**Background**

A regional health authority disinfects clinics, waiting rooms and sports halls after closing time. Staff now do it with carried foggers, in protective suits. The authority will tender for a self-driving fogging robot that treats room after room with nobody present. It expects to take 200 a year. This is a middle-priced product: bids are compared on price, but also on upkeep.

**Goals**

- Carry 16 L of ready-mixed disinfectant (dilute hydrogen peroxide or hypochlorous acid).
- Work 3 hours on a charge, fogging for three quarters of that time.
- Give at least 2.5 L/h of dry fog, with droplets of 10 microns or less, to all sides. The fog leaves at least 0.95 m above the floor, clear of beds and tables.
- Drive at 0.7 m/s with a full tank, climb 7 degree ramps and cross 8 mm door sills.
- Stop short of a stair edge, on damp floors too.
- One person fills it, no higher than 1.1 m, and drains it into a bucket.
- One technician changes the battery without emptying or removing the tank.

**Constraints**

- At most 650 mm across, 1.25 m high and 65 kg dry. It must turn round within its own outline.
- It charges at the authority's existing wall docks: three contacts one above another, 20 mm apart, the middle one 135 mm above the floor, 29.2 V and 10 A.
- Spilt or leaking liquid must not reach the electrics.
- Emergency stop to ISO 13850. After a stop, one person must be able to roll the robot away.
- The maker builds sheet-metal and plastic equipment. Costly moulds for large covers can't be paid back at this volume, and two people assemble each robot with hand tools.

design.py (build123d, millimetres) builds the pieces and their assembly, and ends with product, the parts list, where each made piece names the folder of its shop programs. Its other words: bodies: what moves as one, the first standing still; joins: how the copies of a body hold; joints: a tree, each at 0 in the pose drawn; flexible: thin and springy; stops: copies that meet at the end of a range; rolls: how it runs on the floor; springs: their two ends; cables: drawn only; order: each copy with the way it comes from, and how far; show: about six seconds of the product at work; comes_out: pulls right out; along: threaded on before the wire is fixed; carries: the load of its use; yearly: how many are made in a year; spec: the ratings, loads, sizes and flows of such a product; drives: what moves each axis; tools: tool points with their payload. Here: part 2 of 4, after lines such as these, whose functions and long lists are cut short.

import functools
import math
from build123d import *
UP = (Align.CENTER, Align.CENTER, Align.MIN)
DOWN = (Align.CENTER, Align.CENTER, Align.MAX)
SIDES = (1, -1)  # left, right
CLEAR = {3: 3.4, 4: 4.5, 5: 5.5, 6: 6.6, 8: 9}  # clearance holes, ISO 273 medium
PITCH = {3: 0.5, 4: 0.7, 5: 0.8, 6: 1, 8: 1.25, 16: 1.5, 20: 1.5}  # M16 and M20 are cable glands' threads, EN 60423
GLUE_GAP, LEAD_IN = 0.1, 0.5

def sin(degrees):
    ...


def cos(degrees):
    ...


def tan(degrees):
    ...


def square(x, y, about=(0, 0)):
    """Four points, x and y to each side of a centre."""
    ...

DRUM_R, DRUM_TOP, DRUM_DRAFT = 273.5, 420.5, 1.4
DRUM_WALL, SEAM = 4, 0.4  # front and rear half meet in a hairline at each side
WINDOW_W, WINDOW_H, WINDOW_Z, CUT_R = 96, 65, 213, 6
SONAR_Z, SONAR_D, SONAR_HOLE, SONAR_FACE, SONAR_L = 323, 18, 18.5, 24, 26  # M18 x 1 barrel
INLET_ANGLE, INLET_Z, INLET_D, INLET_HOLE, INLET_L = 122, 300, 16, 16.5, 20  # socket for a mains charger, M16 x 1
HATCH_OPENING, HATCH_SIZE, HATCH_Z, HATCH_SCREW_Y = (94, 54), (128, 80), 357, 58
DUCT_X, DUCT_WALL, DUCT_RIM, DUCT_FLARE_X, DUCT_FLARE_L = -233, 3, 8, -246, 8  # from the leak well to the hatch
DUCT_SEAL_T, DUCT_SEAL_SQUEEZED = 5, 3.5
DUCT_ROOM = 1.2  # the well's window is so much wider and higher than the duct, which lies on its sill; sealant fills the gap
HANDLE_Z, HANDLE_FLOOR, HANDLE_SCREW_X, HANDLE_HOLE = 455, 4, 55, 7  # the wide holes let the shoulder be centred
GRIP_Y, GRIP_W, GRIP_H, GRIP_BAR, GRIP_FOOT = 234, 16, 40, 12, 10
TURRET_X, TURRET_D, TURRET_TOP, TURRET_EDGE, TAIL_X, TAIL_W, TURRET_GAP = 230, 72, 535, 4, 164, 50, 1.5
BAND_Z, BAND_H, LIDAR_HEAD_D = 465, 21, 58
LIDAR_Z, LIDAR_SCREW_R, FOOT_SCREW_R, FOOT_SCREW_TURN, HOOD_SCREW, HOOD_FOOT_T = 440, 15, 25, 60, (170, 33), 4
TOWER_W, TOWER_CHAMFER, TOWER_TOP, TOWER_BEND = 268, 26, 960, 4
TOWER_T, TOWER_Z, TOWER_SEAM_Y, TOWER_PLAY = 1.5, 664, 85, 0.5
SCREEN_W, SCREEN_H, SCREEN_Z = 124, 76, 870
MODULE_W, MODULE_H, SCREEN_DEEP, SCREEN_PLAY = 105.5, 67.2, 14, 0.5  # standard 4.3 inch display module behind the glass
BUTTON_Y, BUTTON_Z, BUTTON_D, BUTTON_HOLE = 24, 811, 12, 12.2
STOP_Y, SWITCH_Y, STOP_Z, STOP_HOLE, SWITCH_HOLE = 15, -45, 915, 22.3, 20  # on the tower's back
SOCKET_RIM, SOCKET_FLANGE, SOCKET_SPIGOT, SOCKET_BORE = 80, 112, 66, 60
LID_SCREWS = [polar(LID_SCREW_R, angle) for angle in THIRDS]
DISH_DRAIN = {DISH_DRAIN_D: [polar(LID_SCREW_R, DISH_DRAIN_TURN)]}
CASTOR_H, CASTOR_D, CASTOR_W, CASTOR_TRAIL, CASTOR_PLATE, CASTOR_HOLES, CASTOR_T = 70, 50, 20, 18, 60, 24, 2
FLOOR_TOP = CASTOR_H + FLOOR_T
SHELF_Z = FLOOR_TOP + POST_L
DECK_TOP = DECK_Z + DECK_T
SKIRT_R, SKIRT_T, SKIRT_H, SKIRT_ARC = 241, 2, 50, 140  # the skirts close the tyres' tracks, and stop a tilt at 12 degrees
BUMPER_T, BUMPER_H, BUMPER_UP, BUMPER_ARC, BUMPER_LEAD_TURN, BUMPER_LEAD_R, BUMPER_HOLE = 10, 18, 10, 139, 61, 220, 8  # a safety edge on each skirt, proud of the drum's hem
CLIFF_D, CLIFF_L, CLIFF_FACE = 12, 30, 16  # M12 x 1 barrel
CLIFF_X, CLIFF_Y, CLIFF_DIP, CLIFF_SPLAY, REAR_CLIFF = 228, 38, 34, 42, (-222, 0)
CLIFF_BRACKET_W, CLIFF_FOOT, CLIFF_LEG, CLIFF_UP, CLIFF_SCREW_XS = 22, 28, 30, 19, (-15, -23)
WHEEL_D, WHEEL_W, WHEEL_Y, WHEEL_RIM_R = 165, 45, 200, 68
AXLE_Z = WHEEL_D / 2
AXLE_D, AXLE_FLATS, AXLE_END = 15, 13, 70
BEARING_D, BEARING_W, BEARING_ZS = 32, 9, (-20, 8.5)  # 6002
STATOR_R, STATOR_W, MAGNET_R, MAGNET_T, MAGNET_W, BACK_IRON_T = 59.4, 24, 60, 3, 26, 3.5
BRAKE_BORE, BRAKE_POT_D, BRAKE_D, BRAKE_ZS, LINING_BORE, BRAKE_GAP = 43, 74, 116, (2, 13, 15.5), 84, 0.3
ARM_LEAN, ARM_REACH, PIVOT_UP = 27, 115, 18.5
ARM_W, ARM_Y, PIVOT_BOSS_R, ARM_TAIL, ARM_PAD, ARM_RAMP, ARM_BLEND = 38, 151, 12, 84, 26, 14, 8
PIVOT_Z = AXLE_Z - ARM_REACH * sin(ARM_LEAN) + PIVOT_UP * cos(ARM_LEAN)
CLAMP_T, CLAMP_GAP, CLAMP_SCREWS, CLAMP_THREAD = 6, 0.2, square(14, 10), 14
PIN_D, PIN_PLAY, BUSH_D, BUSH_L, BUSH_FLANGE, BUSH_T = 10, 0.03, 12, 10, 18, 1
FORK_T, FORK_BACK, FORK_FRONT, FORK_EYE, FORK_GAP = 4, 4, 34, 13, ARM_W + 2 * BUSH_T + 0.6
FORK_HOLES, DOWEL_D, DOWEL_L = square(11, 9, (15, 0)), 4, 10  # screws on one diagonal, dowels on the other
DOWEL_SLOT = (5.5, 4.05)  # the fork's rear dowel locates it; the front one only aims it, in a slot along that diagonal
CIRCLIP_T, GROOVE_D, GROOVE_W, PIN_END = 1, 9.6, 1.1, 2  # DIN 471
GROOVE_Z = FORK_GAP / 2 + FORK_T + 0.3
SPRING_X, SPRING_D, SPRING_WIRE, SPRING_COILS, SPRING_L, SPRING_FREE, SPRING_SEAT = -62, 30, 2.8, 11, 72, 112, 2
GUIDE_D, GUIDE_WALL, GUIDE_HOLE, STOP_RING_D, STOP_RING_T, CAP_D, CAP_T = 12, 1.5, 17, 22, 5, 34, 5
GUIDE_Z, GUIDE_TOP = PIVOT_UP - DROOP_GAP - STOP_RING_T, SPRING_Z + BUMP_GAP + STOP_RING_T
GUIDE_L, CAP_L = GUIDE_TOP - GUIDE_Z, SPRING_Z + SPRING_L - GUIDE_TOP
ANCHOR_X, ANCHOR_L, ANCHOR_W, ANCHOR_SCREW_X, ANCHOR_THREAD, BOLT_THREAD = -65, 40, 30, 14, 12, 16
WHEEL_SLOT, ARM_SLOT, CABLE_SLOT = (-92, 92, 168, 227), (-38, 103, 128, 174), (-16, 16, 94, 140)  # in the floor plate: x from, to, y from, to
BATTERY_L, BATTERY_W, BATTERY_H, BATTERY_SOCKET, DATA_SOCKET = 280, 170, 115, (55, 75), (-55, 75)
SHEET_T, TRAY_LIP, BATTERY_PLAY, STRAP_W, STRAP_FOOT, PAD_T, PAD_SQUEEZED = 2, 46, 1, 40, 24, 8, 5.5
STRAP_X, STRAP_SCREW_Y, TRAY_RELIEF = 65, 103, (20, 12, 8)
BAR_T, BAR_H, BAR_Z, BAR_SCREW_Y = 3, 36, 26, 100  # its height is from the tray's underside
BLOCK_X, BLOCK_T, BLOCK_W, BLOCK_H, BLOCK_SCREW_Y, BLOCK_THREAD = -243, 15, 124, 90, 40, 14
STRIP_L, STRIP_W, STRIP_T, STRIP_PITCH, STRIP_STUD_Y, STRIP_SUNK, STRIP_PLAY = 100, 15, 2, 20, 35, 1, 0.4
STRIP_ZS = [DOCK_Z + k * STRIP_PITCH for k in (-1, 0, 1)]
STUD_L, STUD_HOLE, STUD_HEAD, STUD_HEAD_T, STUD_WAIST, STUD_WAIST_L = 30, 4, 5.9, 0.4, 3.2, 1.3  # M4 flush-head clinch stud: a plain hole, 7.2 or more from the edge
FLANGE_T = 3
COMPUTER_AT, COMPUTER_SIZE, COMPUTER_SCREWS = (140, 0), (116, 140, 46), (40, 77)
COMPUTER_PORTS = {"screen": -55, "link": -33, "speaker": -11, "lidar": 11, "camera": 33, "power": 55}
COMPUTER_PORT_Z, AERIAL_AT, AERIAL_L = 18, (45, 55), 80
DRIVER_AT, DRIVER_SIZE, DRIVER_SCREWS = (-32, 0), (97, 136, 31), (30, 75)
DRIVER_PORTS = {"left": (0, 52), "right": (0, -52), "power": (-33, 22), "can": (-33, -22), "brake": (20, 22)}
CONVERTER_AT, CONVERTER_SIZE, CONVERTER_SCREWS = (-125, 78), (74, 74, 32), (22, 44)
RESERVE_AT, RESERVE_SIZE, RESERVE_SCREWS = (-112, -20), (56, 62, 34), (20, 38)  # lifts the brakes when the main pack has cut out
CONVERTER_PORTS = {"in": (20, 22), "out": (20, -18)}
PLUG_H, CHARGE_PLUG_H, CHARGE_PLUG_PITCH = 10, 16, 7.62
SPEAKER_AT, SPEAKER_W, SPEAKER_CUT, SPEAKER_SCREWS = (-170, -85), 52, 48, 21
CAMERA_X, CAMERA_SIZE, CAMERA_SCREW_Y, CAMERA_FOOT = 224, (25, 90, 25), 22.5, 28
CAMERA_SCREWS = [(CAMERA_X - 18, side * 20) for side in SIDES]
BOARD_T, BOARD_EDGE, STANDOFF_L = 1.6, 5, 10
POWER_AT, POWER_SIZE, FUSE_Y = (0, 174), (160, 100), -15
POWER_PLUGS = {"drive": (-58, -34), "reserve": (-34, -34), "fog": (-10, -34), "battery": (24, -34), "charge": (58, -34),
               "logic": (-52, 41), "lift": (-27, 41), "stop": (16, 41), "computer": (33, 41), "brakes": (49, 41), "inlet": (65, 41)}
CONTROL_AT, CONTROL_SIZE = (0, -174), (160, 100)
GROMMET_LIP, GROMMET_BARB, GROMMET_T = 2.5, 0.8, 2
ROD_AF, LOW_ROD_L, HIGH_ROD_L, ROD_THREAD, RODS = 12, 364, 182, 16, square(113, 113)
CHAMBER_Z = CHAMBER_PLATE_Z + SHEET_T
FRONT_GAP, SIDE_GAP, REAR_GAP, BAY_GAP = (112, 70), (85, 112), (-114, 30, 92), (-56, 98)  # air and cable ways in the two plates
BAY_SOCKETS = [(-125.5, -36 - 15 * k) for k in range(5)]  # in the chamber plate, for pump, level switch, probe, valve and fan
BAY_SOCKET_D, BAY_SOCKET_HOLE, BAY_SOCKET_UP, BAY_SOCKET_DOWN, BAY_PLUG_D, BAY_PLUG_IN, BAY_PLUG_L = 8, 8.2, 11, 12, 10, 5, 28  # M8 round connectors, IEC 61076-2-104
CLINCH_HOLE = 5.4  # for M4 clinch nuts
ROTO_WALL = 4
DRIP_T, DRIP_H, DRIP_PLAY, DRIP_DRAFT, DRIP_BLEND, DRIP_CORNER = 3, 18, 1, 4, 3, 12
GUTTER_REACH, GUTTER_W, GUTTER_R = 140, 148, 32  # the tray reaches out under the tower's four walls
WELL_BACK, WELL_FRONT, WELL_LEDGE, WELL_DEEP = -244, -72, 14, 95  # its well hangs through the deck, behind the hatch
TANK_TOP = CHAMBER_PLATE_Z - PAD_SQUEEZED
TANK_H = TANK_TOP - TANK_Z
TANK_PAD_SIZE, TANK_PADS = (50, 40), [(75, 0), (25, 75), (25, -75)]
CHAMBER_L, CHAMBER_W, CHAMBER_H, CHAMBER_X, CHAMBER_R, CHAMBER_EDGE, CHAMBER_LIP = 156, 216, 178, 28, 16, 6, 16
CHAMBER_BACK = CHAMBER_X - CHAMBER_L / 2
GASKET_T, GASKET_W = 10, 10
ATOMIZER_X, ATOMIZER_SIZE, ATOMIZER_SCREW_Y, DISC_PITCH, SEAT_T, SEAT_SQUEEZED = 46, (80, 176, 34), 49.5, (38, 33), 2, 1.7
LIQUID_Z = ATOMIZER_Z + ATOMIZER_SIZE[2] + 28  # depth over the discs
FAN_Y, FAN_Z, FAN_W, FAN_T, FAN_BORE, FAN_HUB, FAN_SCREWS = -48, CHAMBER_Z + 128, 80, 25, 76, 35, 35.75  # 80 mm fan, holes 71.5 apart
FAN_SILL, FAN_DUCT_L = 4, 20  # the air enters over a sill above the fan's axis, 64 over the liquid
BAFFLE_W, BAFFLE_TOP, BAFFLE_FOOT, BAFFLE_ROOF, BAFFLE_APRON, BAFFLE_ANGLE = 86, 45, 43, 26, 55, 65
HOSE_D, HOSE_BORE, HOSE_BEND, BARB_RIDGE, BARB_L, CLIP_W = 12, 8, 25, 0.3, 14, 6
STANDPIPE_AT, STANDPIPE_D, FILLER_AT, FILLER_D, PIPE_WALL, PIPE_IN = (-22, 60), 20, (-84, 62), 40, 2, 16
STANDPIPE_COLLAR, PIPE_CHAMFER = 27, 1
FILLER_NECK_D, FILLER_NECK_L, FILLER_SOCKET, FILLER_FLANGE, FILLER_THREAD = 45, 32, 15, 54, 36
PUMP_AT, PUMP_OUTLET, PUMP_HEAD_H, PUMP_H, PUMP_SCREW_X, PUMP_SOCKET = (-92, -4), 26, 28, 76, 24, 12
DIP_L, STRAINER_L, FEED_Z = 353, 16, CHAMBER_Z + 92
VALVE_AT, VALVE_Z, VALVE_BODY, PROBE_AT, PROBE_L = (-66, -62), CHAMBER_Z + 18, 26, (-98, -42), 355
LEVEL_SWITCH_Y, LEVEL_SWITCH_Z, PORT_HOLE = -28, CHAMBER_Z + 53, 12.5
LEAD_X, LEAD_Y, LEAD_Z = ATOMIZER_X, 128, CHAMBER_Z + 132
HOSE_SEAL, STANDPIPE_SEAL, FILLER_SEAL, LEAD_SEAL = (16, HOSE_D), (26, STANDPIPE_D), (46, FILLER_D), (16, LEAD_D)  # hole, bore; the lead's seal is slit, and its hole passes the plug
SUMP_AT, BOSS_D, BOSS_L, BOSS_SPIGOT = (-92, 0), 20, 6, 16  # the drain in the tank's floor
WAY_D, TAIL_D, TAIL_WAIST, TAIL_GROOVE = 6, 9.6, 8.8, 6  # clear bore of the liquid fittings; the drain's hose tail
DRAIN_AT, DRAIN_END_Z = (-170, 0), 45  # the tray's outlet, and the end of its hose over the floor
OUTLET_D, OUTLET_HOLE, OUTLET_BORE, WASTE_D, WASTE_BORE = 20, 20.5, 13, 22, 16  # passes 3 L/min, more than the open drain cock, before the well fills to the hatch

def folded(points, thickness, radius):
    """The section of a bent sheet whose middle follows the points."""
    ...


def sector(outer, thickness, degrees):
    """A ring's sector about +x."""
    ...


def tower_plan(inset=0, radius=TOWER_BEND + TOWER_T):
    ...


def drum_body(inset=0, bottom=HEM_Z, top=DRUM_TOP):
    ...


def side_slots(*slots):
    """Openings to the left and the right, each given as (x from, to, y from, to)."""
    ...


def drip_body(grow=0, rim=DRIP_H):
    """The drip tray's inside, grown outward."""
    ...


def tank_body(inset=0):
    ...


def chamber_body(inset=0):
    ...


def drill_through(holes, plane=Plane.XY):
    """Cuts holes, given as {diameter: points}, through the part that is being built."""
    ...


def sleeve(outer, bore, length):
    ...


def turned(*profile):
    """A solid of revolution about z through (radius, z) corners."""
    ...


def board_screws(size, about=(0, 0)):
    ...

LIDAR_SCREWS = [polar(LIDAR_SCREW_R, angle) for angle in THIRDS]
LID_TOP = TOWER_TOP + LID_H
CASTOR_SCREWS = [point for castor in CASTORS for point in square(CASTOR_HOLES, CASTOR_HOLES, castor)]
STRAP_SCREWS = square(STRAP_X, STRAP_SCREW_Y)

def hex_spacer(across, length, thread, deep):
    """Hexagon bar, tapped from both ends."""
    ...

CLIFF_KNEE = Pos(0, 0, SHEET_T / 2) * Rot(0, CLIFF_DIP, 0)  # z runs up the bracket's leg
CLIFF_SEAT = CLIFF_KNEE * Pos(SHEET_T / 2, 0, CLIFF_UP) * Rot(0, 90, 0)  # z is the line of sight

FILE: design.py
def make_cliff_bracket():
    """Its leg leans forward, and so sets the sensor's dip."""
    tip = (CLIFF_KNEE * Pos(0, 0, CLIFF_LEG)).position
    with BuildPart() as bracket:
        with BuildSketch(Plane.XZ):
            add(folded([(-CLIFF_FOOT, SHEET_T / 2), (0, SHEET_T / 2), (tip.X, tip.Z)], SHEET_T, SHEET_T))
        extrude(amount=CLIFF_BRACKET_W / 2, both=True)
        with Locations(CLIFF_SEAT):
            Hole(PORT_HOLE / 2, SHEET_T)
        drill_through({CLEAR[3]: [(x, 0) for x in CLIFF_SCREW_XS]})
    return bracket.part


# ---------------------------------------------------------------- suspension

ARM_TOP = PIVOT_UP + PIVOT_BOSS_R
ARM_UNDER = CLAMP_GAP - AXLE_FLATS / 2
AXLE_GROOVE = AXLE_D + 0.1


def arm_outline():
    """The arm from the side, about the wheel's axle."""
    beam = PIVOT_UP - PIVOT_BOSS_R
    with BuildSketch() as outline:
        with BuildLine():
            FilletPolyline((ARM_REACH, beam), (ARM_PAD + ARM_RAMP, beam), (ARM_PAD, ARM_UNDER), (-ARM_PAD, ARM_UNDER),
                           (-ARM_PAD - ARM_RAMP, PIVOT_UP), (-ARM_TAIL, PIVOT_UP), radius=ARM_BLEND)
            Polyline((-ARM_TAIL, PIVOT_UP), (-ARM_TAIL, ARM_TOP), (ARM_REACH, ARM_TOP))
            ThreePointArc((ARM_REACH, ARM_TOP), (ARM_REACH + PIVOT_BOSS_R, PIVOT_UP), (ARM_REACH, beam))
        make_face()
        fillet(outline.vertices().group_by(Axis.X)[0], 2)
    return outline.sketch


def make_arm():
    with BuildPart() as arm:
        with BuildSketch(Plane.XZ):
            add(arm_outline())
            with Locations((ARM_REACH, PIVOT_UP)):
                Circle(BUSH_D / 2, mode=Mode.SUBTRACT)  # H7, for the bushes
            Rectangle(AXLE_GROOVE, AXLE_FLATS, mode=Mode.SUBTRACT)
        extrude(amount=ARM_W / 2, both=True)
        chamfer([e for e in arm.edges().filter_by(GeomType.CIRCLE) if abs(e.radius - BUSH_D / 2) < 0.01], LEAD_IN)
        with Locations(Pos(0, 0, ARM_UNDER) * Rot(180, 0, 0)):
            with Locations(*CLAMP_SCREWS):
                Hole(6 / 2, CLAMP_THREAD)
                Hole(5 / 2, CLAMP_THREAD + 3)
        with Locations((SPRING_X, 0, ARM_TOP)):
            CounterBoreHole(GUIDE_HOLE / 2, SPRING_D / 2 + 0.5, SPRING_SEAT)
    return arm.part


def make_axle_clamp():
    with BuildPart() as clamp:
        with BuildSketch():
            RectangleRounded(2 * ARM_PAD, ARM_W, 3)
        extrude(amount=CLAMP_T)
        drill_through({CLEAR[6]: CLAMP_SCREWS})
    return clamp.part


FORK_PIN = CASTOR_H - PIVOT_Z
FRONT_DOWEL, REAR_DOWEL = FORK_HOLES[1:3]


def dowel_slot():
    along = Vector(FRONT_DOWEL) - Vector(REAR_DOWEL)
    with BuildSketch() as slot:
        with Locations(FRONT_DOWEL):
            SlotOverall(*DOWEL_SLOT, rotation=math.degrees(math.atan2(along.Y, along.X)))
    return slot.sketch


def make_fork():
    """Hangs under the floor plate; its base ends short at the rear, where the arm rises."""
    cheek, neck, top = (FORK_GAP + FORK_T) / 2, 3 * FORK_T, FORK_PIN + FORK_EYE
    with BuildPart() as fork:
        with BuildSketch(Plane.YZ):
            add(folded([(-cheek, top), (-cheek, FORK_T / 2), (cheek, FORK_T / 2), (cheek, top)], FORK_T, FORK_T))
        extrude(amount=FORK_FRONT, both=True)
        with BuildSketch(Plane.XZ) as side:
            Polygon((-FORK_BACK, 0), (FORK_FRONT, 0), (FORK_FRONT, neck), (FORK_EYE, top), (-FORK_EYE, top), (-FORK_EYE, neck + FORK_T), (-FORK_BACK, neck), align=None)
            fillet(side.vertices().group_by(Axis.Y)[-1], 10)
            fillet([v for v in side.vertices() if neck - 1 < v.Y < neck + FORK_T + 1], FORK_T - 1)
        extrude(amount=FORK_GAP, both=True, mode=Mode.INTERSECT)
        drill_through({CLEAR[6]: FORK_HOLES[::3], DOWEL_D: [REAR_DOWEL]})
        extrude(dowel_slot(), amount=FORK_T, mode=Mode.SUBTRACT)
        drill_through({PIN_D: [(0, FORK_PIN)]}, Plane.XZ)
    return fork.part


ANCHOR_SEAT = Plane(Pos(-ANCHOR_X, 0, AXLE_Z - FLOOR_TOP) * Rot(0, ARM_LEAN, 0) * Pos(SPRING_X, 0, GUIDE_Z))
ANCHOR_H = ANCHOR_SEAT.origin.Z + ANCHOR_SEAT.origin.X * tan(ARM_LEAN)


def make_spring_anchor():
    """Stands on the floor plate; its sloping top carries the spring's guide and takes the bolt."""
    with BuildPart() as anchor:
        Box(ANCHOR_L, ANCHOR_W, 2 * ANCHOR_H, align=UP)
        split(bisect_by=ANCHOR_SEAT, keep=Keep.BOTTOM)
        for d, deep, places in ((8, BOLT_THREAD, [ANCHOR_SEAT]), (5, ANCHOR_THREAD, [Pos(side * ANCHOR_SCREW_X, 0, 0) * Rot(180, 0, 0) for side in SIDES])):
            with Locations(*places):
                Hole(d / 2, deep)
                Hole((d - PITCH[d]) / 2, deep + 3 * PITCH[d])
    return anchor.part


PIN_L = 2 * (GROOVE_Z + GROOVE_W + PIN_END)


def make_pivot_pin():
    with BuildPart() as pin:
        Cylinder((PIN_D - PIN_PLAY) / 2, PIN_L)
        chamfer(pin.edges().filter_by(GeomType.CIRCLE), LEAD_IN)
        with Locations((0, 0, GROOVE_Z), (0, 0, -GROOVE_Z - GROOVE_W)):
            add(sleeve(2 * PIN_D, GROOVE_D, GROOVE_W), mode=Mode.SUBTRACT)
    return pin.part


def make_spring():
    return sleeve(SPRING_D, SPRING_D - 2 * SPRING_WIRE, SPRING_L)


def make_spring_guide():
    return sleeve(GUIDE_D, GUIDE_D - 2 * GUIDE_WALL, GUIDE_L)


def make_stop_ring():
    return sleeve(STOP_RING_D, GUIDE_D - 0.4, STOP_RING_T)


def make_spring_cap():
    spigot = STOP_RING_D / 2
    return turned((CLEAR[8] / 2, 0), (spigot - 1, 0), (spigot, 1), (spigot, CAP_L), (CAP_D / 2, CAP_L), (CAP_D / 2, CAP_L + CAP_T), (CLEAR[8] / 2, CAP_L + CAP_T))


# ---------------------------------------------------------------- battery, charging and boards

STRAP_H = BATTERY_H + BATTERY_PLAY + SHEET_T
TRAY_END, TRAY_SIDE = BATTERY_L / 2 + PAD_SQUEEZED, BATTERY_W / 2 + BATTERY_PLAY + STRAP_FOOT + SHEET_T
BAR_SCREWS = [(side * BAR_SCREW_Y, BAR_Z) for side in SIDES]
STRIP_X = BLOCK_X - BLOCK_T / 2 + STRIP_SUNK
STUDS = [(side * STRIP_STUD_Y, z) for z in STRIP_ZS for side in SIDES]


def make_battery_tray():
    """A wall behind the pack, and in front an ear to each side of its way out."""
    back, front = -TRAY_END - SHEET_T / 2, TRAY_END - SHEET_T / 2
    with BuildPart() as tray:
        with BuildSketch(Plane.XZ):
            add(folded([(back, TRAY_LIP), (back, SHEET_T / 2), (front, SHEET_T / 2), (front, TRAY_LIP)], SHEET_T, SHEET_T))
        extrude(amount=TRAY_SIDE, both=True)
        with BuildSketch():
            with Locations((TRAY_END, 0)):
                RectangleRounded(10 * SHEET_T, BATTERY_W + 2 * SHEET_T, SHEET_T)
        extrude(amount=TRAY_LIP, mode=Mode.SUBTRACT)
        fillet(tray.edges().filter_by(Axis.X).group_by(Axis.Z)[-1], 5)
        with BuildSketch():  # clear of the tips of two castor screws
            with Locations(*[(x, y) for x, y in CASTOR_SCREWS if -TRAY_END < x < 0 and abs(y) < TRAY_SIDE]):
                RectangleRounded(*TRAY_RELIEF[:2], SHEET_T)
        extrude(amount=TRAY_RELIEF[2], mode=Mode.SUBTRACT)
        with BuildSketch() as notches:  # room for the motors' cables
            add(side_slots(CABLE_SLOT))
            fillet(notches.vertices(), 5)
        extrude(amount=SHEET_T, mode=Mode.SUBTRACT)
        drill_through({CLEAR[5]: STRAP_SCREWS})
        with Locations(*[Pos(TRAY_END, y, z) * Rot(0, 90, 0) for y, z in BAR_SCREWS]):
            Hole(CLINCH_HOLE / 2, SHEET_T)
    return tray.part


def make_battery_bar():
    """Screwed to the tray's ears from the front; it clamps the pack between two pads."""
    with BuildPart() as bar:
        add(pad(BAR_H, 2 * TRAY_SIDE, BAR_T))
        drill_through({CLEAR[4]: [(0, y) for y, _ in BAR_SCREWS]})
    return bar.part


def make_battery_strap():
    """Guides the pack, and stays in place when it is changed."""
    leg = BATTERY_W / 2 + BATTERY_PLAY + SHEET_T / 2
    left = [(TRAY_SIDE, SHEET_T / 2), (leg, SHEET_T / 2), (leg, STRAP_H - SHEET_T / 2)]
    with BuildPart() as strap:
        with BuildSketch(Plane.YZ):
            add(folded([*left, *[(-y, z) for y, z in reversed(left)]], SHEET_T, SHEET_T))
        extrude(amount=STRAP_W / 2, both=True)
        drill_through({CLEAR[5]: [(0, side * STRAP_SCREW_Y) for side in SIDES]})
    return strap.part


def pad(length, width, thickness):
    with BuildPart() as sheet:
        with BuildSketch():
            RectangleRounded(length, width, 4)
        extrude(amount=thickness)
    return sheet.part


def make_battery_pad():
    return pad(BAR_H - 4, BATTERY_W - 20, PAD_T)


def make_charging_block():
    with BuildPart() as block:
        Box(BLOCK_T, BLOCK_W, BLOCK_H, align=UP)
        with Locations(*[(-BLOCK_T / 2, 0, z - FLOOR_TOP) for z in STRIP_ZS]):
            Box(2 * STRIP_SUNK, BLOCK_W, STRIP_W + STRIP_PLAY, mode=Mode.SUBTRACT)
        drill_through({CLEAR[4]: [(y, z - FLOOR_TOP) for y, z in STUDS]}, Plane.YZ)
        with Locations(*[Pos(0, side * BLOCK_SCREW_Y, 0) * Rot(180, 0, 0) for side in SIDES]):
            Hole(5 / 2, BLOCK_THREAD)
            Hole(4.2 / 2, BLOCK_THREAD + 3)
    return block.part


STUD_SEATS = [Pos(0, side * STRIP_STUD_Y, STRIP_T) * Rot(180, 0, 0) for side in SIDES]


def charging_strip_blank():
    with BuildPart() as blank:
        with BuildSketch():
            RectangleRounded(STRIP_W, STRIP_L, 2)
        extrude(amount=STRIP_T)
        with Locations(*STUD_SEATS):
            Hole(STUD_HOLE / 2)
    return blank.part


def make_charging_strip():
    """As clinched: each stud's head is pressed in flush, and the copper that it displaces fills the stud's waist."""
    with BuildPart() as strip:
        add(charging_strip_blank())
        with Locations(*STUD_SEATS):
            Cylinder(STUD_HOLE / 2, STRIP_T, align=UP)
            add(make_stud(), mode=Mode.SUBTRACT)
    return strip.part


def make_camera_bracket():
    """Hangs under the shelf; the camera stands against its face at x = 0."""
    drop = SHELF_Z - WINDOW_Z
    with BuildPart() as bracket:
        with BuildSketch(Plane.XZ):
            add(folded([(-CAMERA_FOOT, -SHEET_T / 2), (-SHEET_T / 2, -SHEET_T / 2), (-SHEET_T / 2, -drop - 10)], SHEET_T, SHEET_T))
        extrude(amount=CAMERA_SCREW_Y + 8, both=True)
        drill_through({CLEAR[3]: [(x - CAMERA_X, y) for x, y in CAMERA_SCREWS]})
        drill_through({CLEAR[4]: [(CLIFF_X + x - CAMERA_X, 0) for x in CLIFF_SCREW_XS]})  # clear of the tips of the middle cliff bracket's screws
        drill_through({CLEAR[3]: [(side * CAMERA_SCREW_Y, -drop) for side in SIDES]}, Plane.YZ)
    return bracket.part


def bare_board(size, pegs=()):
    with BuildPart() as board:
        with BuildSketch():
            RectangleRounded(*size, 3)
        extrude(amount=BOARD_T)
        drill_through({3.2: board_screws(size), 2.4: pegs})
    return board.part


def make_power_board():
    return bare_board(POWER_SIZE, [(POWER_PLUGS[name][0], FUSE_Y) for name in ("drive", "fog", "battery", "charge")])


def make_control_board():
    return bare_board(CONTROL_SIZE)


# ---------------------------------------------------------------- fog module

PUMP_SCREWS = [(PUMP_AT[0] + side * PUMP_SCREW_X, PUMP_AT[1]) for side in SIDES]
ATOMIZER_SCREWS = [(ATOMIZER_X, side * ATOMIZER_SCREW_Y) for side in SIDES]
FAN_HOLES = square(FAN_SCREWS, FAN_SCREWS)
FEED_Y = PUMP_AT[1] + PUMP_OUTLET
TANK_PORTS = {HOSE_SEAL[0]: [PUMP_AT, VALVE_AT, PROBE_AT], STANDPIPE_SEAL[0]: [STANDPIPE_AT], FILLER_SEAL[0]: [FILLER_AT]}
CHAMBER_FLOOR_HOLES = {STANDPIPE_SEAL[0]: [STANDPIPE_AT], CLEAR[4]: ATOMIZER_SCREWS}
CHAMBER_BACK_HOLES = {CLEAR[4]: square(FAN_SCREWS, FAN_SCREWS, (FAN_Y, FAN_Z)), HOSE_SEAL[0]: [(FEED_Y, FEED_Z)],
                      PORT_HOLE: [(VALVE_AT[1], VALVE_Z), (LEVEL_SWITCH_Y, LEVEL_SWITCH_Z)]}
STANDPIPE_Z = TANK_TOP - PIPE_IN
STANDPIPE_L, STOP_COLLAR_ZS = LIQUID_Z - STANDPIPE_Z, (PIPE_IN + GROMMET_T, CHAMBER_Z - GROMMET_T - STANDPIPE_Z)
FILLER_PIPE_L = LID_TOP - FILLER_NECK_L + FILLER_SOCKET - STANDPIPE_Z


def make_low_rod():
    return hex_spacer(ROD_AF, LOW_ROD_L, 6, ROD_THREAD)


def make_high_rod():
    return hex_spacer(ROD_AF, HIGH_ROD_L, 6, ROD_THREAD)


def hatch_outline(grow=0):
    """The service opening, seen along x."""
    with BuildSketch() as outline:
        with Locations((0, HATCH_Z)):
            RectangleRounded(HATCH_OPENING[0] + 2 * grow, HATCH_OPENING[1] + 2 * grow, CUT_R + grow)
    return outline.sketch


WELL_WINDOW = (*[side + 2 * DUCT_WALL + DUCT_ROOM for side in HATCH_OPENING], CUT_R + DUCT_WALL)  # width, height, corner
WELL_WINDOW_Z = HATCH_Z - DECK_TOP + DUCT_ROOM / 2 - GLUE_GAP


def make_drip_tray():
    """Bedded on the deck in sealant. All that leaks runs into its well and out by the waste hose."""
    with BuildPart() as tray:
        add(drip_body(DRIP_T))
        add(drip_body(0, 2 * DRIP_H), mode=Mode.SUBTRACT)
        with BuildSketch(Plane.YZ.offset(WELL_BACK + GUTTER_R)):  # takes the hatch duct
            with Locations((0, WELL_WINDOW_Z)):
                RectangleRounded(*WELL_WINDOW)
        extrude(amount=-2 * GUTTER_R, mode=Mode.SUBTRACT)
        drill_through({OUTLET_HOLE: [DRAIN_AT]})
    return tray.part


def make_hatch_duct():
    """Bonded into the well's wall with sealant, up to its flare, and sealed on the drum: the well is open only to the outside."""
    rim_x = DUCT_FLARE_X - DUCT_FLARE_L
    with BuildPart() as duct:
        with BuildSketch(Plane.YZ.offset(DUCT_X)):
            add(hatch_outline(DUCT_WALL))
        extrude(amount=DUCT_FLARE_X - DUCT_X)
        for x, wall in ((DUCT_FLARE_X, DUCT_WALL), (rim_x, DUCT_RIM)):
            with BuildSketch(Plane.YZ.offset(x)):
                add(hatch_outline(wall))
        loft()
        with BuildSketch(Plane.YZ.offset(rim_x)):
            add(hatch_outline(DUCT_RIM))
        extrude(amount=-DRUM_R - rim_x)
        with BuildSketch(Plane.YZ):
            add(hatch_outline())
        extrude(amount=-DRUM_R, mode=Mode.SUBTRACT)
        add(drum_body(DRUM_WALL + DUCT_SEAL_SQUEEZED), mode=Mode.INTERSECT)
    return duct.part


def make_duct_seal():
    """A foam strip round the duct's rim, drawn before the drum squeezes it."""
    with BuildPart() as seal:
        with BuildSketch(Plane.YZ):
            add(hatch_outline(DUCT_RIM - 1))
            add(hatch_outline(1), mode=Mode.SUBTRACT)
        extrude(amount=-DRUM_R)
        add(drum_body(DRUM_WALL + DUCT_SEAL_SQUEEZED - DUCT_SEAL_T), mode=Mode.INTERSECT)
        add(drum_body(DRUM_WALL + DUCT_SEAL_SQUEEZED), mode=Mode.SUBTRACT)
    return seal.part


def make_tank():
    with BuildPart() as tank:
        add(tank_body())
        add(tank_body(ROTO_WALL), mode=Mode.SUBTRACT)
        for d, points in TANK_PORTS.items():
            with Locations(*[(x, y, TANK_H) for x, y in points]):
                Hole(d / 2, 2 * ROTO_WALL)
        with Locations(Pos(*SUMP_AT) * Rot(180, 0, 0)):
            Hole(BOSS_SPIGOT / 2, 2 * ROTO_WALL)
    return tank.part


def make_drain_boss():
    """Spin-welded into the tank, with the hose tail in one piece."""
    spigot, tail, end = (BOSS_SPIGOT - GLUE_GAP) / 2, TAIL_D / 2, BOSS_L + BARB_L
    with BuildPart() as boss:
        add(turned((WAY_D / 2, -ROTO_WALL), (spigot, -ROTO_WALL), (spigot, 0), (BOSS_D / 2, 0), (BOSS_D / 2, BOSS_L), (tail, BOSS_L),
                   (tail, end - PIPE_CHAMFER), (tail - PIPE_CHAMFER, end), (WAY_D / 2, end)))
        with Locations((0, 0, BOSS_L + (BARB_L - TAIL_GROOVE) / 2)):  # the clip squeezes the hose into this waist
            add(sleeve(BOSS_D, TAIL_WAIST, TAIL_GROOVE), mode=Mode.SUBTRACT)
    return boss.part


def make_tank_pad():
    return pad(*TANK_PAD_SIZE, PAD_T)


def chamber_mouth(grow=0):
    with BuildSketch() as mouth:
        with Locations((CHAMBER_X, 0)):
            RectangleRounded(CHAMBER_L + 2 * (grow - CHAMBER_LIP), CHAMBER_W + 2 * (grow - CHAMBER_LIP), CUT_R + grow)
    return mouth.sketch


def air_port(bore=FAN_BORE):
    """What lies above the sill of a circle about the fan's axis."""
    with BuildSketch() as port:
        Circle(bore / 2)
        with Locations((0, FAN_SILL)):
            Rectangle(2 * bore, bore, align=(Align.CENTER, Align.MIN), mode=Mode.INTERSECT)
        fillet(port.vertices().group_by(Axis.Y)[0], CUT_R)
    return port.sketch


def make_fog_chamber():
    back = Plane((CHAMBER_BACK, 0, -CHAMBER_Z), (0, 1, 0), (1, 0, 0))
    with BuildPart() as chamber:
        add(chamber_body())
        add(chamber_body(ROTO_WALL), mode=Mode.SUBTRACT)
        with BuildSketch(Plane.XY.offset(CHAMBER_H)):
            add(chamber_mouth())
        extrude(amount=-2 * ROTO_WALL, mode=Mode.SUBTRACT)
        for plane, holes in ((Plane.XY, CHAMBER_FLOOR_HOLES), (back, CHAMBER_BACK_HOLES)):
            with BuildSketch(plane):
                for d, points in holes.items():
                    with Locations(*points):
                        Circle(d / 2)
            extrude(amount=2 * ROTO_WALL, mode=Mode.SUBTRACT)
        with BuildSketch(back):
            with Locations((FAN_Y, FAN_Z)):
                add(air_port())
        extrude(amount=2 * ROTO_WALL, mode=Mode.SUBTRACT)
        with Locations(Pos(LEAD_X, CHAMBER_W / 2, LEAD_Z - CHAMBER_Z) * Rot(-90, 0, 0)):
            Hole(LEAD_SEAL[0] / 2, 2 * ROTO_WALL)
    return chamber.part


def make_chamber_gasket():
    with BuildPart() as gasket:
        with BuildSketch():
            add(chamber_mouth(GASKET_W))
            add(chamber_mouth(), mode=Mode.SUBTRACT)
        extrude(amount=GASKET_T)
    return gasket.part


def make_atomizer_seat():
    with BuildPart() as seat:
        add(pad(ATOMIZER_SIZE[0] - 10, ATOMIZER_SIZE[1] - 10, SEAT_T))
        drill_through({CLEAR[4]: [(0, side * ATOMIZER_SCREW_Y) for side in SIDES]})
    return seat.part


def plate_plan(*gaps):
    """A plate that centres the tower, less gaps given as (x0, x1, y0, y1)."""
    with BuildSketch() as plan:
        add(tower_plan(TOWER_T + TOWER_PLAY))
        for x0, x1, y0, y1 in [(FRONT_GAP[0], TOWER_W, -FRONT_GAP[1], FRONT_GAP[1]), (-SIDE_GAP[0], SIDE_GAP[0], SIDE_GAP[1], TOWER_W),
                               (-SIDE_GAP[0], SIDE_GAP[0], -TOWER_W, -SIDE_GAP[1]), *gaps]:
            with Locations(((x0 + x1) / 2, (y0 + y1) / 2)):
                RectangleRounded(x1 - x0, y1 - y0, 4, mode=Mode.SUBTRACT)
    return plan.sketch


def make_chamber_plate():
    edge, near, far = REAR_GAP
    with BuildPart() as plate:
        with BuildSketch():
            add(plate_plan((-TOWER_W, edge, near, far)))
        extrude(amount=SHEET_T)
        drill_through({CLEAR[6]: RODS, CLINCH_HOLE: PUMP_SCREWS + ATOMIZER_SCREWS, HOSE_D + 2: [PUMP_AT, VALVE_AT, PROBE_AT],
                       STANDPIPE_SEAL[0] + 3 * GROMMET_LIP: [STANDPIPE_AT], FILLER_D + 2: [FILLER_AT], BAY_SOCKET_HOLE: BAY_SOCKETS})
    return plate.part


def make_top_plate():
    with BuildPart() as plate:
        with BuildSketch():
            add(plate_plan((-TOWER_W, BAY_GAP[0], -BAY_GAP[1], BAY_GAP[1])))
        extrude(amount=SHEET_T)
        drill_through({CLEAR[6]: RODS, SOCKET_SPIGOT + 0.4: [(0, 0)], CLINCH_HOLE: LID_SCREWS, **DISH_DRAIN})
    return plate.part


def make_baffle():
    """Lies inside the chamber's back wall about the fan's axis, and turns the air down onto the liquid."""
    roof = BAFFLE_TOP - SHEET_T / 2
    tip = (BAFFLE_ROOF + BAFFLE_APRON * cos(BAFFLE_ANGLE), roof - BAFFLE_APRON * sin(BAFFLE_ANGLE))
    with BuildPart() as baffle:
        with BuildSketch(Plane.XZ):
            add(folded([(SHEET_T / 2, -BAFFLE_FOOT), (SHEET_T / 2, roof), (BAFFLE_ROOF, roof), tip], SHEET_T, SHEET_T))
        extrude(amount=BAFFLE_W / 2, both=True)
        with BuildSketch(Plane.YZ):
            add(air_port(FAN_BORE - 2))
            with Locations(*FAN_HOLES):
                Circle(CLINCH_HOLE / 2)
        extrude(amount=SHEET_T, mode=Mode.SUBTRACT)
    return baffle.part

def make_standpipe():
    """Its collar lies between the seals of tank and chamber, and sets the depth over the discs."""
    bore, outer, collar, (low, high) = STANDPIPE_D / 2 - PIPE_WALL, STANDPIPE_D / 2, STANDPIPE_COLLAR / 2, STOP_COLLAR_ZS
    return turned((bore, 0), (outer - PIPE_CHAMFER, 0), (outer, PIPE_CHAMFER), (outer, low), (collar, low), (collar, high), (outer, high),
                  (outer, STANDPIPE_L - PIPE_CHAMFER), (outer - PIPE_CHAMFER, STANDPIPE_L), (bore, STANDPIPE_L))


def make_dip_tube():
    return sleeve(HOSE_D, HOSE_BORE, DIP_L)


def make_filler_pipe():
    with BuildPart() as pipe:
        add(sleeve(FILLER_D, FILLER_D - 2 * PIPE_WALL, FILLER_PIPE_L))
        chamfer(pipe.edges().group_by(Axis.Z)[0].sort_by(SortBy.RADIUS)[-1], PIPE_CHAMFER)
    return pipe.part


# ---------------------------------------------------------------- bought units

# 6.5 inch hub servo motor


def make_motor_axle():
    inner, outer = BEARING_ZS[0] + BEARING_W, BEARING_ZS[1]
    with BuildPart() as axle:
        add(turned((0, -AXLE_END), (AXLE_D / 2, -AXLE_END), (AXLE_D / 2, inner), (10, inner), (10, outer), (AXLE_D / 2, outer), (AXLE_D / 2, outer + BEARING_W), (0, outer + BEARING_W)))
        with Locations(*[(0, side * AXLE_FLATS, ARM_Y + ARM_W / 2 - WHEEL_Y) for side in SIDES]):
            Box(2 * AXLE_D, AXLE_FLATS, AXLE_END, align=DOWN, mode=Mode.SUBTRACT)
        Cylinder(4, AXLE_END, align=DOWN, mode=Mode.SUBTRACT)  # cable way
    return axle.part


def make_motor_stator():
    with BuildPart() as stator:
        with BuildSketch():
            Circle(STATOR_R)
            Circle(38, mode=Mode.SUBTRACT)
            with PolarLocations(STATOR_R, 27):
                Rectangle(30, 2.5, mode=Mode.SUBTRACT)
        extrude(amount=STATOR_W / 2, both=True)
        Cylinder(40, 4)
        Cylinder(15, 12)
        Hole(10)
    return stator.part


def make_motor_encoder():
    with BuildPart() as encoder:
        with Locations((0, 0, -2 - BOARD_T)):
            add(sleeve(70, 44, BOARD_T))
    return encoder.part


def make_motor_brake():
    """The coil's pot with its springs, and the armature, drawn lifted"""
    web, pot, face = BRAKE_ZS
    return turned((BRAKE_BORE / 2, web), (BRAKE_POT_D / 2, web), (BRAKE_POT_D / 2, pot), (BRAKE_D / 2, pot), (BRAKE_D / 2, face), (BRAKE_BORE / 2, face))


def make_brake_lining():
    face = BRAKE_ZS[-1] + BRAKE_GAP
    with BuildPart() as lining:
        with Locations((0, 0, face)):
            add(sleeve(BRAKE_D, LINING_BORE, BEARING_ZS[1] + BEARING_W - face))
    return lining.part


def make_motor_magnets():
    with BuildPart() as magnets:
        Cylinder(MAGNET_R + MAGNET_T, MAGNET_W)
        Hole(MAGNET_R)
        with PolarLocations(MAGNET_R, 30):
            Box(MAGNET_T, 1.5, MAGNET_W, mode=Mode.SUBTRACT)
    return magnets.part


def make_motor_back_iron():
    """A steel ring, cast into the shell, that carries the flux from magnet to magnet."""
    with BuildPart() as ring:
        Cylinder(MAGNET_R + MAGNET_T + BACK_IRON_T, MAGNET_W)
        Hole(MAGNET_R + MAGNET_T)
    return ring.part


def make_motor_shell():
    seat, bore, face = BEARING_ZS[1], MAGNET_R + MAGNET_T, WHEEL_W / 2
    wall = seat + BEARING_W
    with BuildPart() as shell:
        add(turned((0, face), (0, wall + 1), (13, wall + 1), (13, wall), (BEARING_D / 2, wall), (BEARING_D / 2, seat), (20, seat), (20, wall), (bore, wall),
                   (bore, BEARING_ZS[0]), (WHEEL_RIM_R, BEARING_ZS[0]), (WHEEL_RIM_R, face)))
        add(make_motor_back_iron(), mode=Mode.SUBTRACT)
        with Locations((0, 0, face)):
            with PolarLocations(42, 6):
                Cylinder(15, 4, mode=Mode.SUBTRACT)
    return shell.part


def make_motor_cover():
    seat = BEARING_ZS[0]
    with BuildPart() as cover:
        add(turned((AXLE_D / 2 + 0.1, seat - 4), (WHEEL_RIM_R, seat - 4), (WHEEL_RIM_R, seat), (20, seat), (20, seat + BEARING_W), (BEARING_D / 2, seat + BEARING_W),
                   (BEARING_D / 2, seat), (13, seat), (13, seat - 1), (AXLE_D / 2 + 0.1, seat - 1)))
        with Locations((0, 0, seat - 4)):
            with PolarLocations(WHEEL_RIM_R - 4, 6):
                Cylinder(3, 2, align=DOWN)
    return cover.part


def make_motor_bearing():
    with BuildPart() as bearing:
        add(sleeve(BEARING_D, AXLE_D + 0.04, BEARING_W))
        with Locations((0, 0, -0.5), (0, 0, BEARING_W - 0.5)):
            add(sleeve(27, 21, 1), mode=Mode.SUBTRACT)  # the seals lie sunk
    return bearing.part


def make_tyre():
    with BuildPart() as tyre:
        Cylinder(WHEEL_D / 2, WHEEL_W)
        fillet(tyre.edges().filter_by(GeomType.CIRCLE), 7)
        Hole(WHEEL_RIM_R)
        with Locations((0, 0, -9), (0, 0, 6)):
            add(sleeve(2 * WHEEL_D, WHEEL_D - 4, 3), mode=Mode.SUBTRACT)
    return tyre.part


# Swivel castor 50 x 20 with a 60 x 60 plate
CASTOR_AXLE = (-CASTOR_TRAIL, 0, CASTOR_D / 2 - CASTOR_H)
CASTOR_HUB, CASTOR_RACE, CASTOR_CROWN = 25, 40, -10


def make_castor_plate():
    with BuildPart() as plate:
        with BuildSketch():
            RectangleRounded(CASTOR_PLATE, CASTOR_PLATE, 5)
        extrude(amount=-CASTOR_T)
        drill_through({6.2: square(CASTOR_HOLES, CASTOR_HOLES)})
        add(turned((0, -CASTOR_T), (0, -14), (5.8, -14), (5.8, -12.2), (4, -12.2), (4, -5.8), (18.4, -5.8), (14.4, -CASTOR_T)))  # upper race and king pin
    return plate.part


def make_castor_fork():
    with BuildPart() as fork:
        with BuildSketch(Plane.YZ):
            leg, crown = (CASTOR_HUB + CASTOR_T) / 2, CASTOR_CROWN - CASTOR_T / 2
            add(folded([(-leg, -CASTOR_H), (-leg, crown), (leg, crown), (leg, -CASTOR_H)], CASTOR_T, 3))
        extrude(amount=CASTOR_D, both=True)
        with BuildSketch(Plane.XZ):
            Polygon((CASTOR_RACE / 2, CASTOR_CROWN), (-CASTOR_RACE / 2, CASTOR_CROWN), (-CASTOR_TRAIL - 8, -46), (-CASTOR_TRAIL - 4, -53), (5 - CASTOR_TRAIL, -52),
                    (CASTOR_RACE / 2, -18), align=None)
        extrude(amount=CASTOR_D, both=True, mode=Mode.INTERSECT)
        with Locations((0, 0, CASTOR_CROWN)):
            Cone(CASTOR_RACE / 2, 18.4, 4, align=UP)  # lower race
            Cylinder(4.1, 20, mode=Mode.SUBTRACT)
        with Locations(Location(CASTOR_AXLE, (90, 0, 0))):
            Cylinder(3, CASTOR_HUB + 2 * CASTOR_T)
            with Locations((0, 0, CASTOR_HUB / 2 + CASTOR_T + 1.5), (0, 0, -CASTOR_HUB / 2 - CASTOR_T - 1.5)):
                Cylinder(5, 3)
    return fork.part


def make_castor_wheel():
    with BuildPart() as wheel:
        with Locations(Location(CASTOR_AXLE, (90, 0, 0))):
            Cylinder(CASTOR_D / 2, CASTOR_W)
            fillet(wheel.edges().filter_by(GeomType.CIRCLE), 3)
            with Locations((0, 0, CASTOR_W / 2), (0, 0, -CASTOR_W / 2)):
                Cylinder(17, 10, mode=Mode.SUBTRACT)
            Cylinder(7.5, CASTOR_HUB - 0.4)
            Hole(3.1)
    return wheel.part


def make_bush():
    return turned((PIN_D / 2 + 0.025, BUSH_T), (PIN_D / 2 + 0.025, BUSH_T - BUSH_L), (BUSH_D / 2 - 0.5, BUSH_T - BUSH_L), (BUSH_D / 2, BUSH_T - BUSH_L + 0.8),
                  (BUSH_D / 2, 0), (BUSH_FLANGE / 2, 0), (BUSH_FLANGE / 2, BUSH_T))


def make_circlip():
    with BuildPart() as ring:
        with BuildSketch():
            with Locations((0, 0.4)):
                Circle(GROOVE_D / 2 + 1.4)
            with Locations((0, -5.5)):
                RectangleRounded(8.4, 5, 1)
            Circle(GROOVE_D / 2, mode=Mode.SUBTRACT)
            Rectangle(2.4, GROOVE_D, align=(Align.CENTER, Align.MAX), mode=Mode.SUBTRACT)
            with Locations((2.7, -6.2), (-2.7, -6.2)):
                Circle(0.75, mode=Mode.SUBTRACT)
        extrude(amount=CIRCLIP_T)
    return ring.part


def make_battery():
    with BuildPart() as battery:
        Box(BATTERY_L, BATTERY_W, BATTERY_H, align=UP)
        fillet(battery.edges(), 4)
        with Locations((BATTERY_L / 2, *BATTERY_SOCKET)):
            Box(2 * PLUG_H, 24, 14)
        with Locations((BATTERY_L / 2, *DATA_SOCKET)):
            Box(PLUG_H, 10, 10)
        with BuildSketch(Plane.XY.offset(BATTERY_SOCKET[1])):  # pull handle
            with Locations((BATTERY_L / 2, 0)):
                RectangleRounded(56, 84, 10)
                RectangleRounded(44, 72, 4, mode=Mode.SUBTRACT)
        extrude(amount=6, both=True)
    return battery.part


def finned_case(size, screws, ports=()):
    """A finned aluminium case on a foot plate, with sockets on top."""
    length, width, height = size
    with BuildPart() as case:
        Box(length, 2 * screws[1] + 12, FLANGE_T, align=UP)
        Box(length, width, height, align=UP)
        with Locations((0, 0, height)):
            with GridLocations(8, 0, int(length / 8) - 2, 1):
                Box(4, width, 12, mode=Mode.SUBTRACT)
        for x, y in ports:
            with Locations((x, y, 0)):
                Box(16, 14, height + PLUG_H, align=UP)
        drill_through({CLEAR[3]: square(*screws)})
    return case.part


SMA_D, SMA_PITCH, SMA_L = 6.35, 0.706, 6  # aerial socket, 1/4-36 UNS


def make_computer():
    with BuildPart() as computer:
        add(finned_case(COMPUTER_SIZE, COMPUTER_SCREWS))
        with Locations(*[(-COMPUTER_SIZE[0] / 2, y, COMPUTER_PORT_Z) for y in COMPUTER_PORTS.values()]):
            Box(8, 15, 9)
        with Locations((*AERIAL_AT, 0)):
            Cylinder(6, COMPUTER_SIZE[2], align=UP)
            Cylinder(SMA_D / 2, COMPUTER_SIZE[2] + SMA_L, align=UP)
    return computer.part


def make_aerial():
    return turned((SMA_D / 2, 0), (5, 0), (5, 20), (3.5, AERIAL_L - 2), (2, AERIAL_L), (0, AERIAL_L), (0, SMA_L + 2), (SMA_D / 2, SMA_L + 2))


def make_wheel_driver():
    return finned_case(DRIVER_SIZE, DRIVER_SCREWS, DRIVER_PORTS.values())


def make_fog_converter():
    return finned_case(CONVERTER_SIZE, CONVERTER_SCREWS, CONVERTER_PORTS.values())


def make_reserve_battery():
    """Eight small cells in a case on a foot plate."""
    length, width, height = RESERVE_SIZE
    with BuildPart() as pack:
        Box(length, 2 * RESERVE_SCREWS[1] + 12, FLANGE_T, align=UP)
        Box(length, width, height, align=UP)
        drill_through({CLEAR[3]: square(*RESERVE_SCREWS)})
    return pack.part


def make_speaker():
    with BuildPart() as speaker:
        add(pad(SPEAKER_W, SPEAKER_W, SHEET_T))
        add(turned((0, 0), (0, -32), (20, -32), (20, -18), (14, -18), (SPEAKER_CUT / 2 - 0.5, -2), (SPEAKER_CUT / 2 - 0.5, 0)))
        add(turned((0, SHEET_T), (0, -6), (7, -9), (21, SHEET_T)), mode=Mode.SUBTRACT)
        drill_through({CLEAR[3]: square(SPEAKER_SCREWS, SPEAKER_SCREWS)})
    return speaker.part


def make_depth_camera():
    deep, width, height = CAMERA_SIZE
    with BuildPart() as camera:
        with BuildSketch(Plane.YZ):
            SlotOverall(width, height)
        extrude(amount=deep)
        with BuildSketch(Plane.YZ.offset(deep)):
            with Locations((-30, 0), (-12, 0), (14, 0), (32, 0)):
                Circle(5)
        extrude(amount=-1, mode=Mode.SUBTRACT)
        with BuildSketch(Plane.YZ):
            with GridLocations(2 * CAMERA_SCREW_Y, 0, 2, 1):
                Circle(3 / 2)
        extrude(amount=6, mode=Mode.SUBTRACT)
    return camera.part


def make_sonar():
    return turned((0, -SONAR_L), (SONAR_D / 2, -SONAR_L), (SONAR_D / 2, 0), (SONAR_FACE / 2, 0), (SONAR_FACE / 2 - 1, 2), (8, 2), (8, 1), (0, 1))


def make_charging_inlet():  # with its rubber cap on
    return turned((0, -INLET_L), (INLET_D / 2, -INLET_L), (INLET_D / 2, 0), (11, 0), (11, 2), (9.5, 2), (9.5, 4), (8.5, 5), (0, 5))


def make_cliff_sensor():  # looks along +z
    return turned((0, -CLIFF_L), (CLIFF_D / 2, -CLIFF_L), (CLIFF_D / 2, 0), (CLIFF_FACE / 2, 0), (CLIFF_FACE / 2 - 1, 2), (5, 2), (5, 1), (0, 1))


def make_safety_edge():
    with BuildPart() as edge:
        with BuildSketch():
            add(sector(SKIRT_R + BUMPER_T, BUMPER_T, BUMPER_ARC))
        extrude(amount=BUMPER_H / 2, both=True)
        fillet(edge.edges().filter_by(GeomType.CIRCLE).group_by(SortBy.RADIUS)[-1], BUMPER_T / 2)
    return edge.part


def make_grip():
    """A bridge handle, screwed on from above."""
    with BuildPart() as grip:
        with BuildSketch(Plane.XZ):
            RectangleRounded(2 * HANDLE_SCREW_X + GRIP_W, 2 * GRIP_H, GRIP_BAR)
            RectangleRounded(2 * HANDLE_SCREW_X - GRIP_W, 2 * (GRIP_H - GRIP_BAR), GRIP_BAR / 2, mode=Mode.SUBTRACT)
        extrude(amount=GRIP_W / 2, both=True)
        fillet(grip.faces().filter_by(Axis.Y).edges(), 3)
        split(bisect_by=Plane.XY)
        with Locations(*[(side * HANDLE_SCREW_X, 0, GRIP_H) for side in SIDES]):
            CounterBoreHole(CLEAR[5] / 2, 10 / 2, GRIP_H - GRIP_FOOT)
    return grip.part


def make_lidar_base():
    height = BAND_Z - LIDAR_Z
    with BuildPart() as base:
        Cylinder(TURRET_D / 2, height, align=UP)
        fillet(base.edges().group_by(Axis.Z)[-1], 2)
        with Locations((0, 0, height)):
            Cylinder(5, 10, align=UP)  # spindle
        with Locations(*LIDAR_SCREWS):
            Cylinder(3 / 2, 6, align=UP, mode=Mode.SUBTRACT)
    return base.part


def make_lidar_head():
    with BuildPart() as head:
        with Locations((0, 0, BAND_Z - LIDAR_Z + 0.3)):
            Cylinder(LIDAR_HEAD_D / 2, BAND_H + 4, align=UP)
            Cylinder(5.05, 10, align=UP, mode=Mode.SUBTRACT)
            with Locations(*[Location((LIDAR_HEAD_D / 2, side * 8, BAND_H / 2), (0, 90, 0)) for side in SIDES]):
                Cylinder(5, 8, mode=Mode.SUBTRACT)  # lenses
    return head.part


def make_screen():
    with BuildPart() as screen:
        add(pad(SCREEN_H, SCREEN_W, 2))
        with BuildSketch():
            Rectangle(MODULE_H, MODULE_W)
        extrude(amount=-SCREEN_DEEP)
    return screen.part


def make_button_body():
    return turned((0, -18), (BUTTON_D / 2, -18), (BUTTON_D / 2, 0), (7, 0), (7, 1), (6.5, 1.5), (4.55, 1.5), (4.55, -5), (0, -5))


def make_button_plunger():
    return turned((0, -3.5), (4.5, -3.5), (4.5, 1.8), (0, 1.8))


STOP_D, STOP_DEEP, STOP_TRAVEL = 22, 47, 5  # 22 mm stop button with a 40 mm head


def make_stop_body():
    return turned((0, -13), (STOP_D / 2, -13), (STOP_D / 2, 0), (14.75, 0), (14.75, 11), (9.1, 11), (9.1, 5 - STOP_TRAVEL), (0, 5 - STOP_TRAVEL))


def make_stop_head():
    with BuildPart() as head:
        add(turned((0, 5), (9, 5), (9, 20), (20, 20), (20, 39), (0, 39)))
        fillet(head.edges().group_by(Axis.Z)[-1], 9.5)
    return head.part


def make_stop_contacts():
    with BuildPart() as contacts:
        with Locations((0, 0, -13)):
            Box(29.5, 29.5, 6, align=DOWN)
            with GridLocations(0, 10, 1, 3):
                Box(38, 9.7, STOP_DEEP - 13, align=DOWN)
    return contacts.part


SWITCH_DEEP = 22  # round rocker switch for a 20 mm hole


def make_switch_body():
    r = SWITCH_HOLE / 2 - 0.15
    with BuildPart() as body:
        add(turned((0, -14), (r, -14), (r, 0), (11.5, 0), (11.5, 2), (0, 2)))
        with BuildSketch(Plane.XZ):  # sprung wings
            Polygon((-r, -TOWER_T), (-r - 0.7, -TOWER_T - 0.4), (-r + 0.4, -13), (r - 0.4, -13), (r + 0.7, -TOWER_T - 0.4), (r, -TOWER_T), align=None)
        extrude(amount=2.5, both=True)
        Sphere(8.5, mode=Mode.SUBTRACT)
        with Locations((0, 3.5, -14), (0, -3.5, -14)):
            Box(4.8, 0.8, SWITCH_DEEP - 14, align=DOWN)
    return body.part


def make_switch_rocker():
    with BuildPart() as rocker:
        Sphere(8.3)
        with Locations(Location((0, 0, 3), (10, 0, 0))):
            Box(20, 20, 20, align=UP, mode=Mode.SUBTRACT)
    return rocker.part


def make_atomizer():  # ten 20 mm discs under threaded rings
    length, width, height = ATOMIZER_SIZE
    with BuildPart() as block:
        with BuildSketch():
            RectangleRounded(length, width, 10)
        extrude(amount=height)
        fillet(block.edges().group_by(Axis.Z)[-1], 2)
        with Locations((0, 0, height)):
            with GridLocations(*DISC_PITCH, 2, 5):
                Cylinder(14, 2, align=UP)
                Cylinder(10, 6, mode=Mode.SUBTRACT)
            with Locations((0, width / 2 - 10)):
                Cylinder(4.5, PLUG_H, align=UP)  # potted cable exit
        drill_through({CLEAR[4]: [(0, side * ATOMIZER_SCREW_Y) for side in SIDES]})
    return block.part


def make_fan_frame():  # blows toward -z
    with BuildPart() as frame:
        add(pad(FAN_W, FAN_W, FAN_T))
        Hole(FAN_BORE / 2)
        Cylinder(FAN_HUB / 2, 3, align=UP)
        with PolarLocations(0, 2):
            Box(FAN_W, 4, 3, align=UP)
            Box(4, FAN_W, 3, align=UP)
        Cylinder(4, FAN_T - 8, align=UP)
        drill_through({4.3: FAN_HOLES})
    return frame.part


def make_fan_duct():
    with BuildPart() as duct:
        add(pad(FAN_W, FAN_W, FAN_DUCT_L))
        drill_through({FAN_BORE: [(0, 0)], 4.3: FAN_HOLES})
    return duct.part


def make_fan_rotor():
    low, high = 3.3, FAN_T - 1
    with BuildPart() as rotor:
        with Locations((0, 0, (low + high) / 2)):
            with PolarLocations(FAN_BORE / 4 + 6, 7):
                Box(FAN_BORE / 2 - 10, 24, 1.2, rotation=(42, 0, 0))
            Cylinder(FAN_BORE / 2 - 1, high - low, mode=Mode.INTERSECT)
            Cylinder(FAN_HUB / 2, high - low)
        Cylinder(4.05, FAN_T - 7.8, align=UP, mode=Mode.SUBTRACT)
    return rotor.part


def barb(bore=HOSE_BORE):
    """A hose tail along +z."""
    r, ridge, half = bore / 2, bore / 2 + BARB_RIDGE, BARB_L / 2
    return turned((0, 0), (r, 0), (r, 3), (ridge, 3), (r, half + 1), (ridge, half + 1), (r - 0.3, BARB_L), (0, BARB_L))


def make_pump():
    with BuildPart() as pump:
        add(pad(2 * PUMP_SCREW_X + 12, 20, FLANGE_T))
        with BuildSketch():
            with Locations((0, PUMP_OUTLET / 2 - 4)):
                RectangleRounded(34, PUMP_OUTLET + 26, 8)
        extrude(amount=PUMP_HEAD_H)
        Cylinder(15, PUMP_H, align=UP)
        with Locations((0, PUMP_OUTLET, PUMP_HEAD_H)):
            add(barb())
        Cylinder((HOSE_D + GLUE_GAP) / 2, PUMP_SOCKET, align=UP, mode=Mode.SUBTRACT)
        Cylinder(WAY_D / 2, 20, align=UP, mode=Mode.SUBTRACT)
        with Locations((0, PUMP_OUTLET / 2, 20)):
            Box(2 * WAY_D, PUMP_OUTLET + 2 * WAY_D, WAY_D, mode=Mode.SUBTRACT)
        with Locations((0, PUMP_OUTLET, 20)):
            Cylinder(WAY_D / 2, PUMP_H, align=UP, mode=Mode.SUBTRACT)
        drill_through({CLEAR[4]: [(side * PUMP_SCREW_X, 0) for side in SIDES]})
    return pump.part


def make_strainer():
    with BuildPart() as strainer:
        add(turned((0, -STRAINER_L), (HOSE_BORE / 2, -STRAINER_L), (HOSE_D / 2, 2.5 - STRAINER_L), (HOSE_D / 2, 0), (HOSE_BORE / 2 - 0.05, 0), (HOSE_BORE / 2 - 0.05, 10),
                   (WAY_D / 2, 10), (WAY_D / 2, 2 - STRAINER_L), (0, 2 - STRAINER_L)))
        with Locations(*[(0, 0, -STRAINER_L + 4 * k) for k in (1, 2)]):
            Box(5, 2 * HOSE_D, 2.5, mode=Mode.SUBTRACT)
    return strainer.part


def make_return_valve():
    """Angle valve: its M12 inlet passes the chamber's wall along +x, and its outlet reaches down into the tank."""
    wall, drop = CHAMBER_BACK - VALVE_AT[0], VALVE_Z - STANDPIPE_Z
    with BuildPart() as valve:
        Box(VALVE_BODY, VALVE_BODY, VALVE_BODY)
        Cylinder(12, 48, align=UP)  # coil
        Cylinder(HOSE_D / 2, drop, align=DOWN)
        with Locations(Rot(0, 90, 0)):
            Cylinder(10, wall, align=UP)
            Cylinder(6, wall + 12, align=UP)
            Cylinder(WAY_D / 2, wall + 12, align=UP, mode=Mode.SUBTRACT)
        with Locations((0, 0, WAY_D / 2)):
            Cylinder(WAY_D / 2, 2 * drop, align=DOWN, mode=Mode.SUBTRACT)
    return valve.part


def make_duckbill(outer, bore):
    """A rubber non-return valve in a pipe's end, whose nose leads the pipe into its seal."""
    with BuildPart() as duckbill:
        with BuildSketch():
            Circle(outer / 2 - PIPE_CHAMFER)
        with BuildSketch(Plane.XY.offset(-outer)):
            Ellipse(0.4 * outer, 1)
        loft()
        Cylinder(bore / 2 + 0.15, outer / 2, align=UP)
        Cylinder(bore / 2 - 1, outer, align=UP, mode=Mode.SUBTRACT)
        Cone(0.2, bore / 2 - 1, outer - 2, align=DOWN, mode=Mode.SUBTRACT)
        Box(bore / 2, 0.2, outer, align=DOWN, mode=Mode.SUBTRACT)
    return duckbill.part


def make_level_switch():
    return turned((0, -14), (8.5, -14), (8.5, 0), (6, 0), (6, 12), (4, 12), (0, 16))


def make_level_probe():
    return turned((0, -PROBE_L), (HOSE_D / 2 - 2, -PROBE_L), (HOSE_D / 2, 4 - PROBE_L), (HOSE_D / 2, 0), (9, 0), (9, 20), (0, 20))


def make_filler_neck():
    r, bore, step = FILLER_NECK_D / 2, (FILLER_D + GLUE_GAP) / 2, FILLER_SOCKET - FILLER_NECK_L
    return turned((bore, -FILLER_NECK_L), (r, -FILLER_NECK_L), (r, 0), (FILLER_FLANGE / 2, 0), (FILLER_FLANGE / 2, 2), (FILLER_THREAD / 2, 2), (FILLER_THREAD / 2, step), (bore, step))


def make_filler_cap():
    with BuildPart() as cap:
        add(turned((0, -8), (FILLER_THREAD / 2, -8), (FILLER_THREAD / 2, 2), (24, 2), (24, 7), (22, 9), (0, 9)))
        with Locations((0, 0, 2)):
            with PolarLocations(25.5, 12):
                Cylinder(3, 7, align=UP, mode=Mode.SUBTRACT)
    return cap.part


PLUG_D, OUTLET_THREAD = 10, 11  # the drain cock's plug, and the threaded length of the tray's outlet
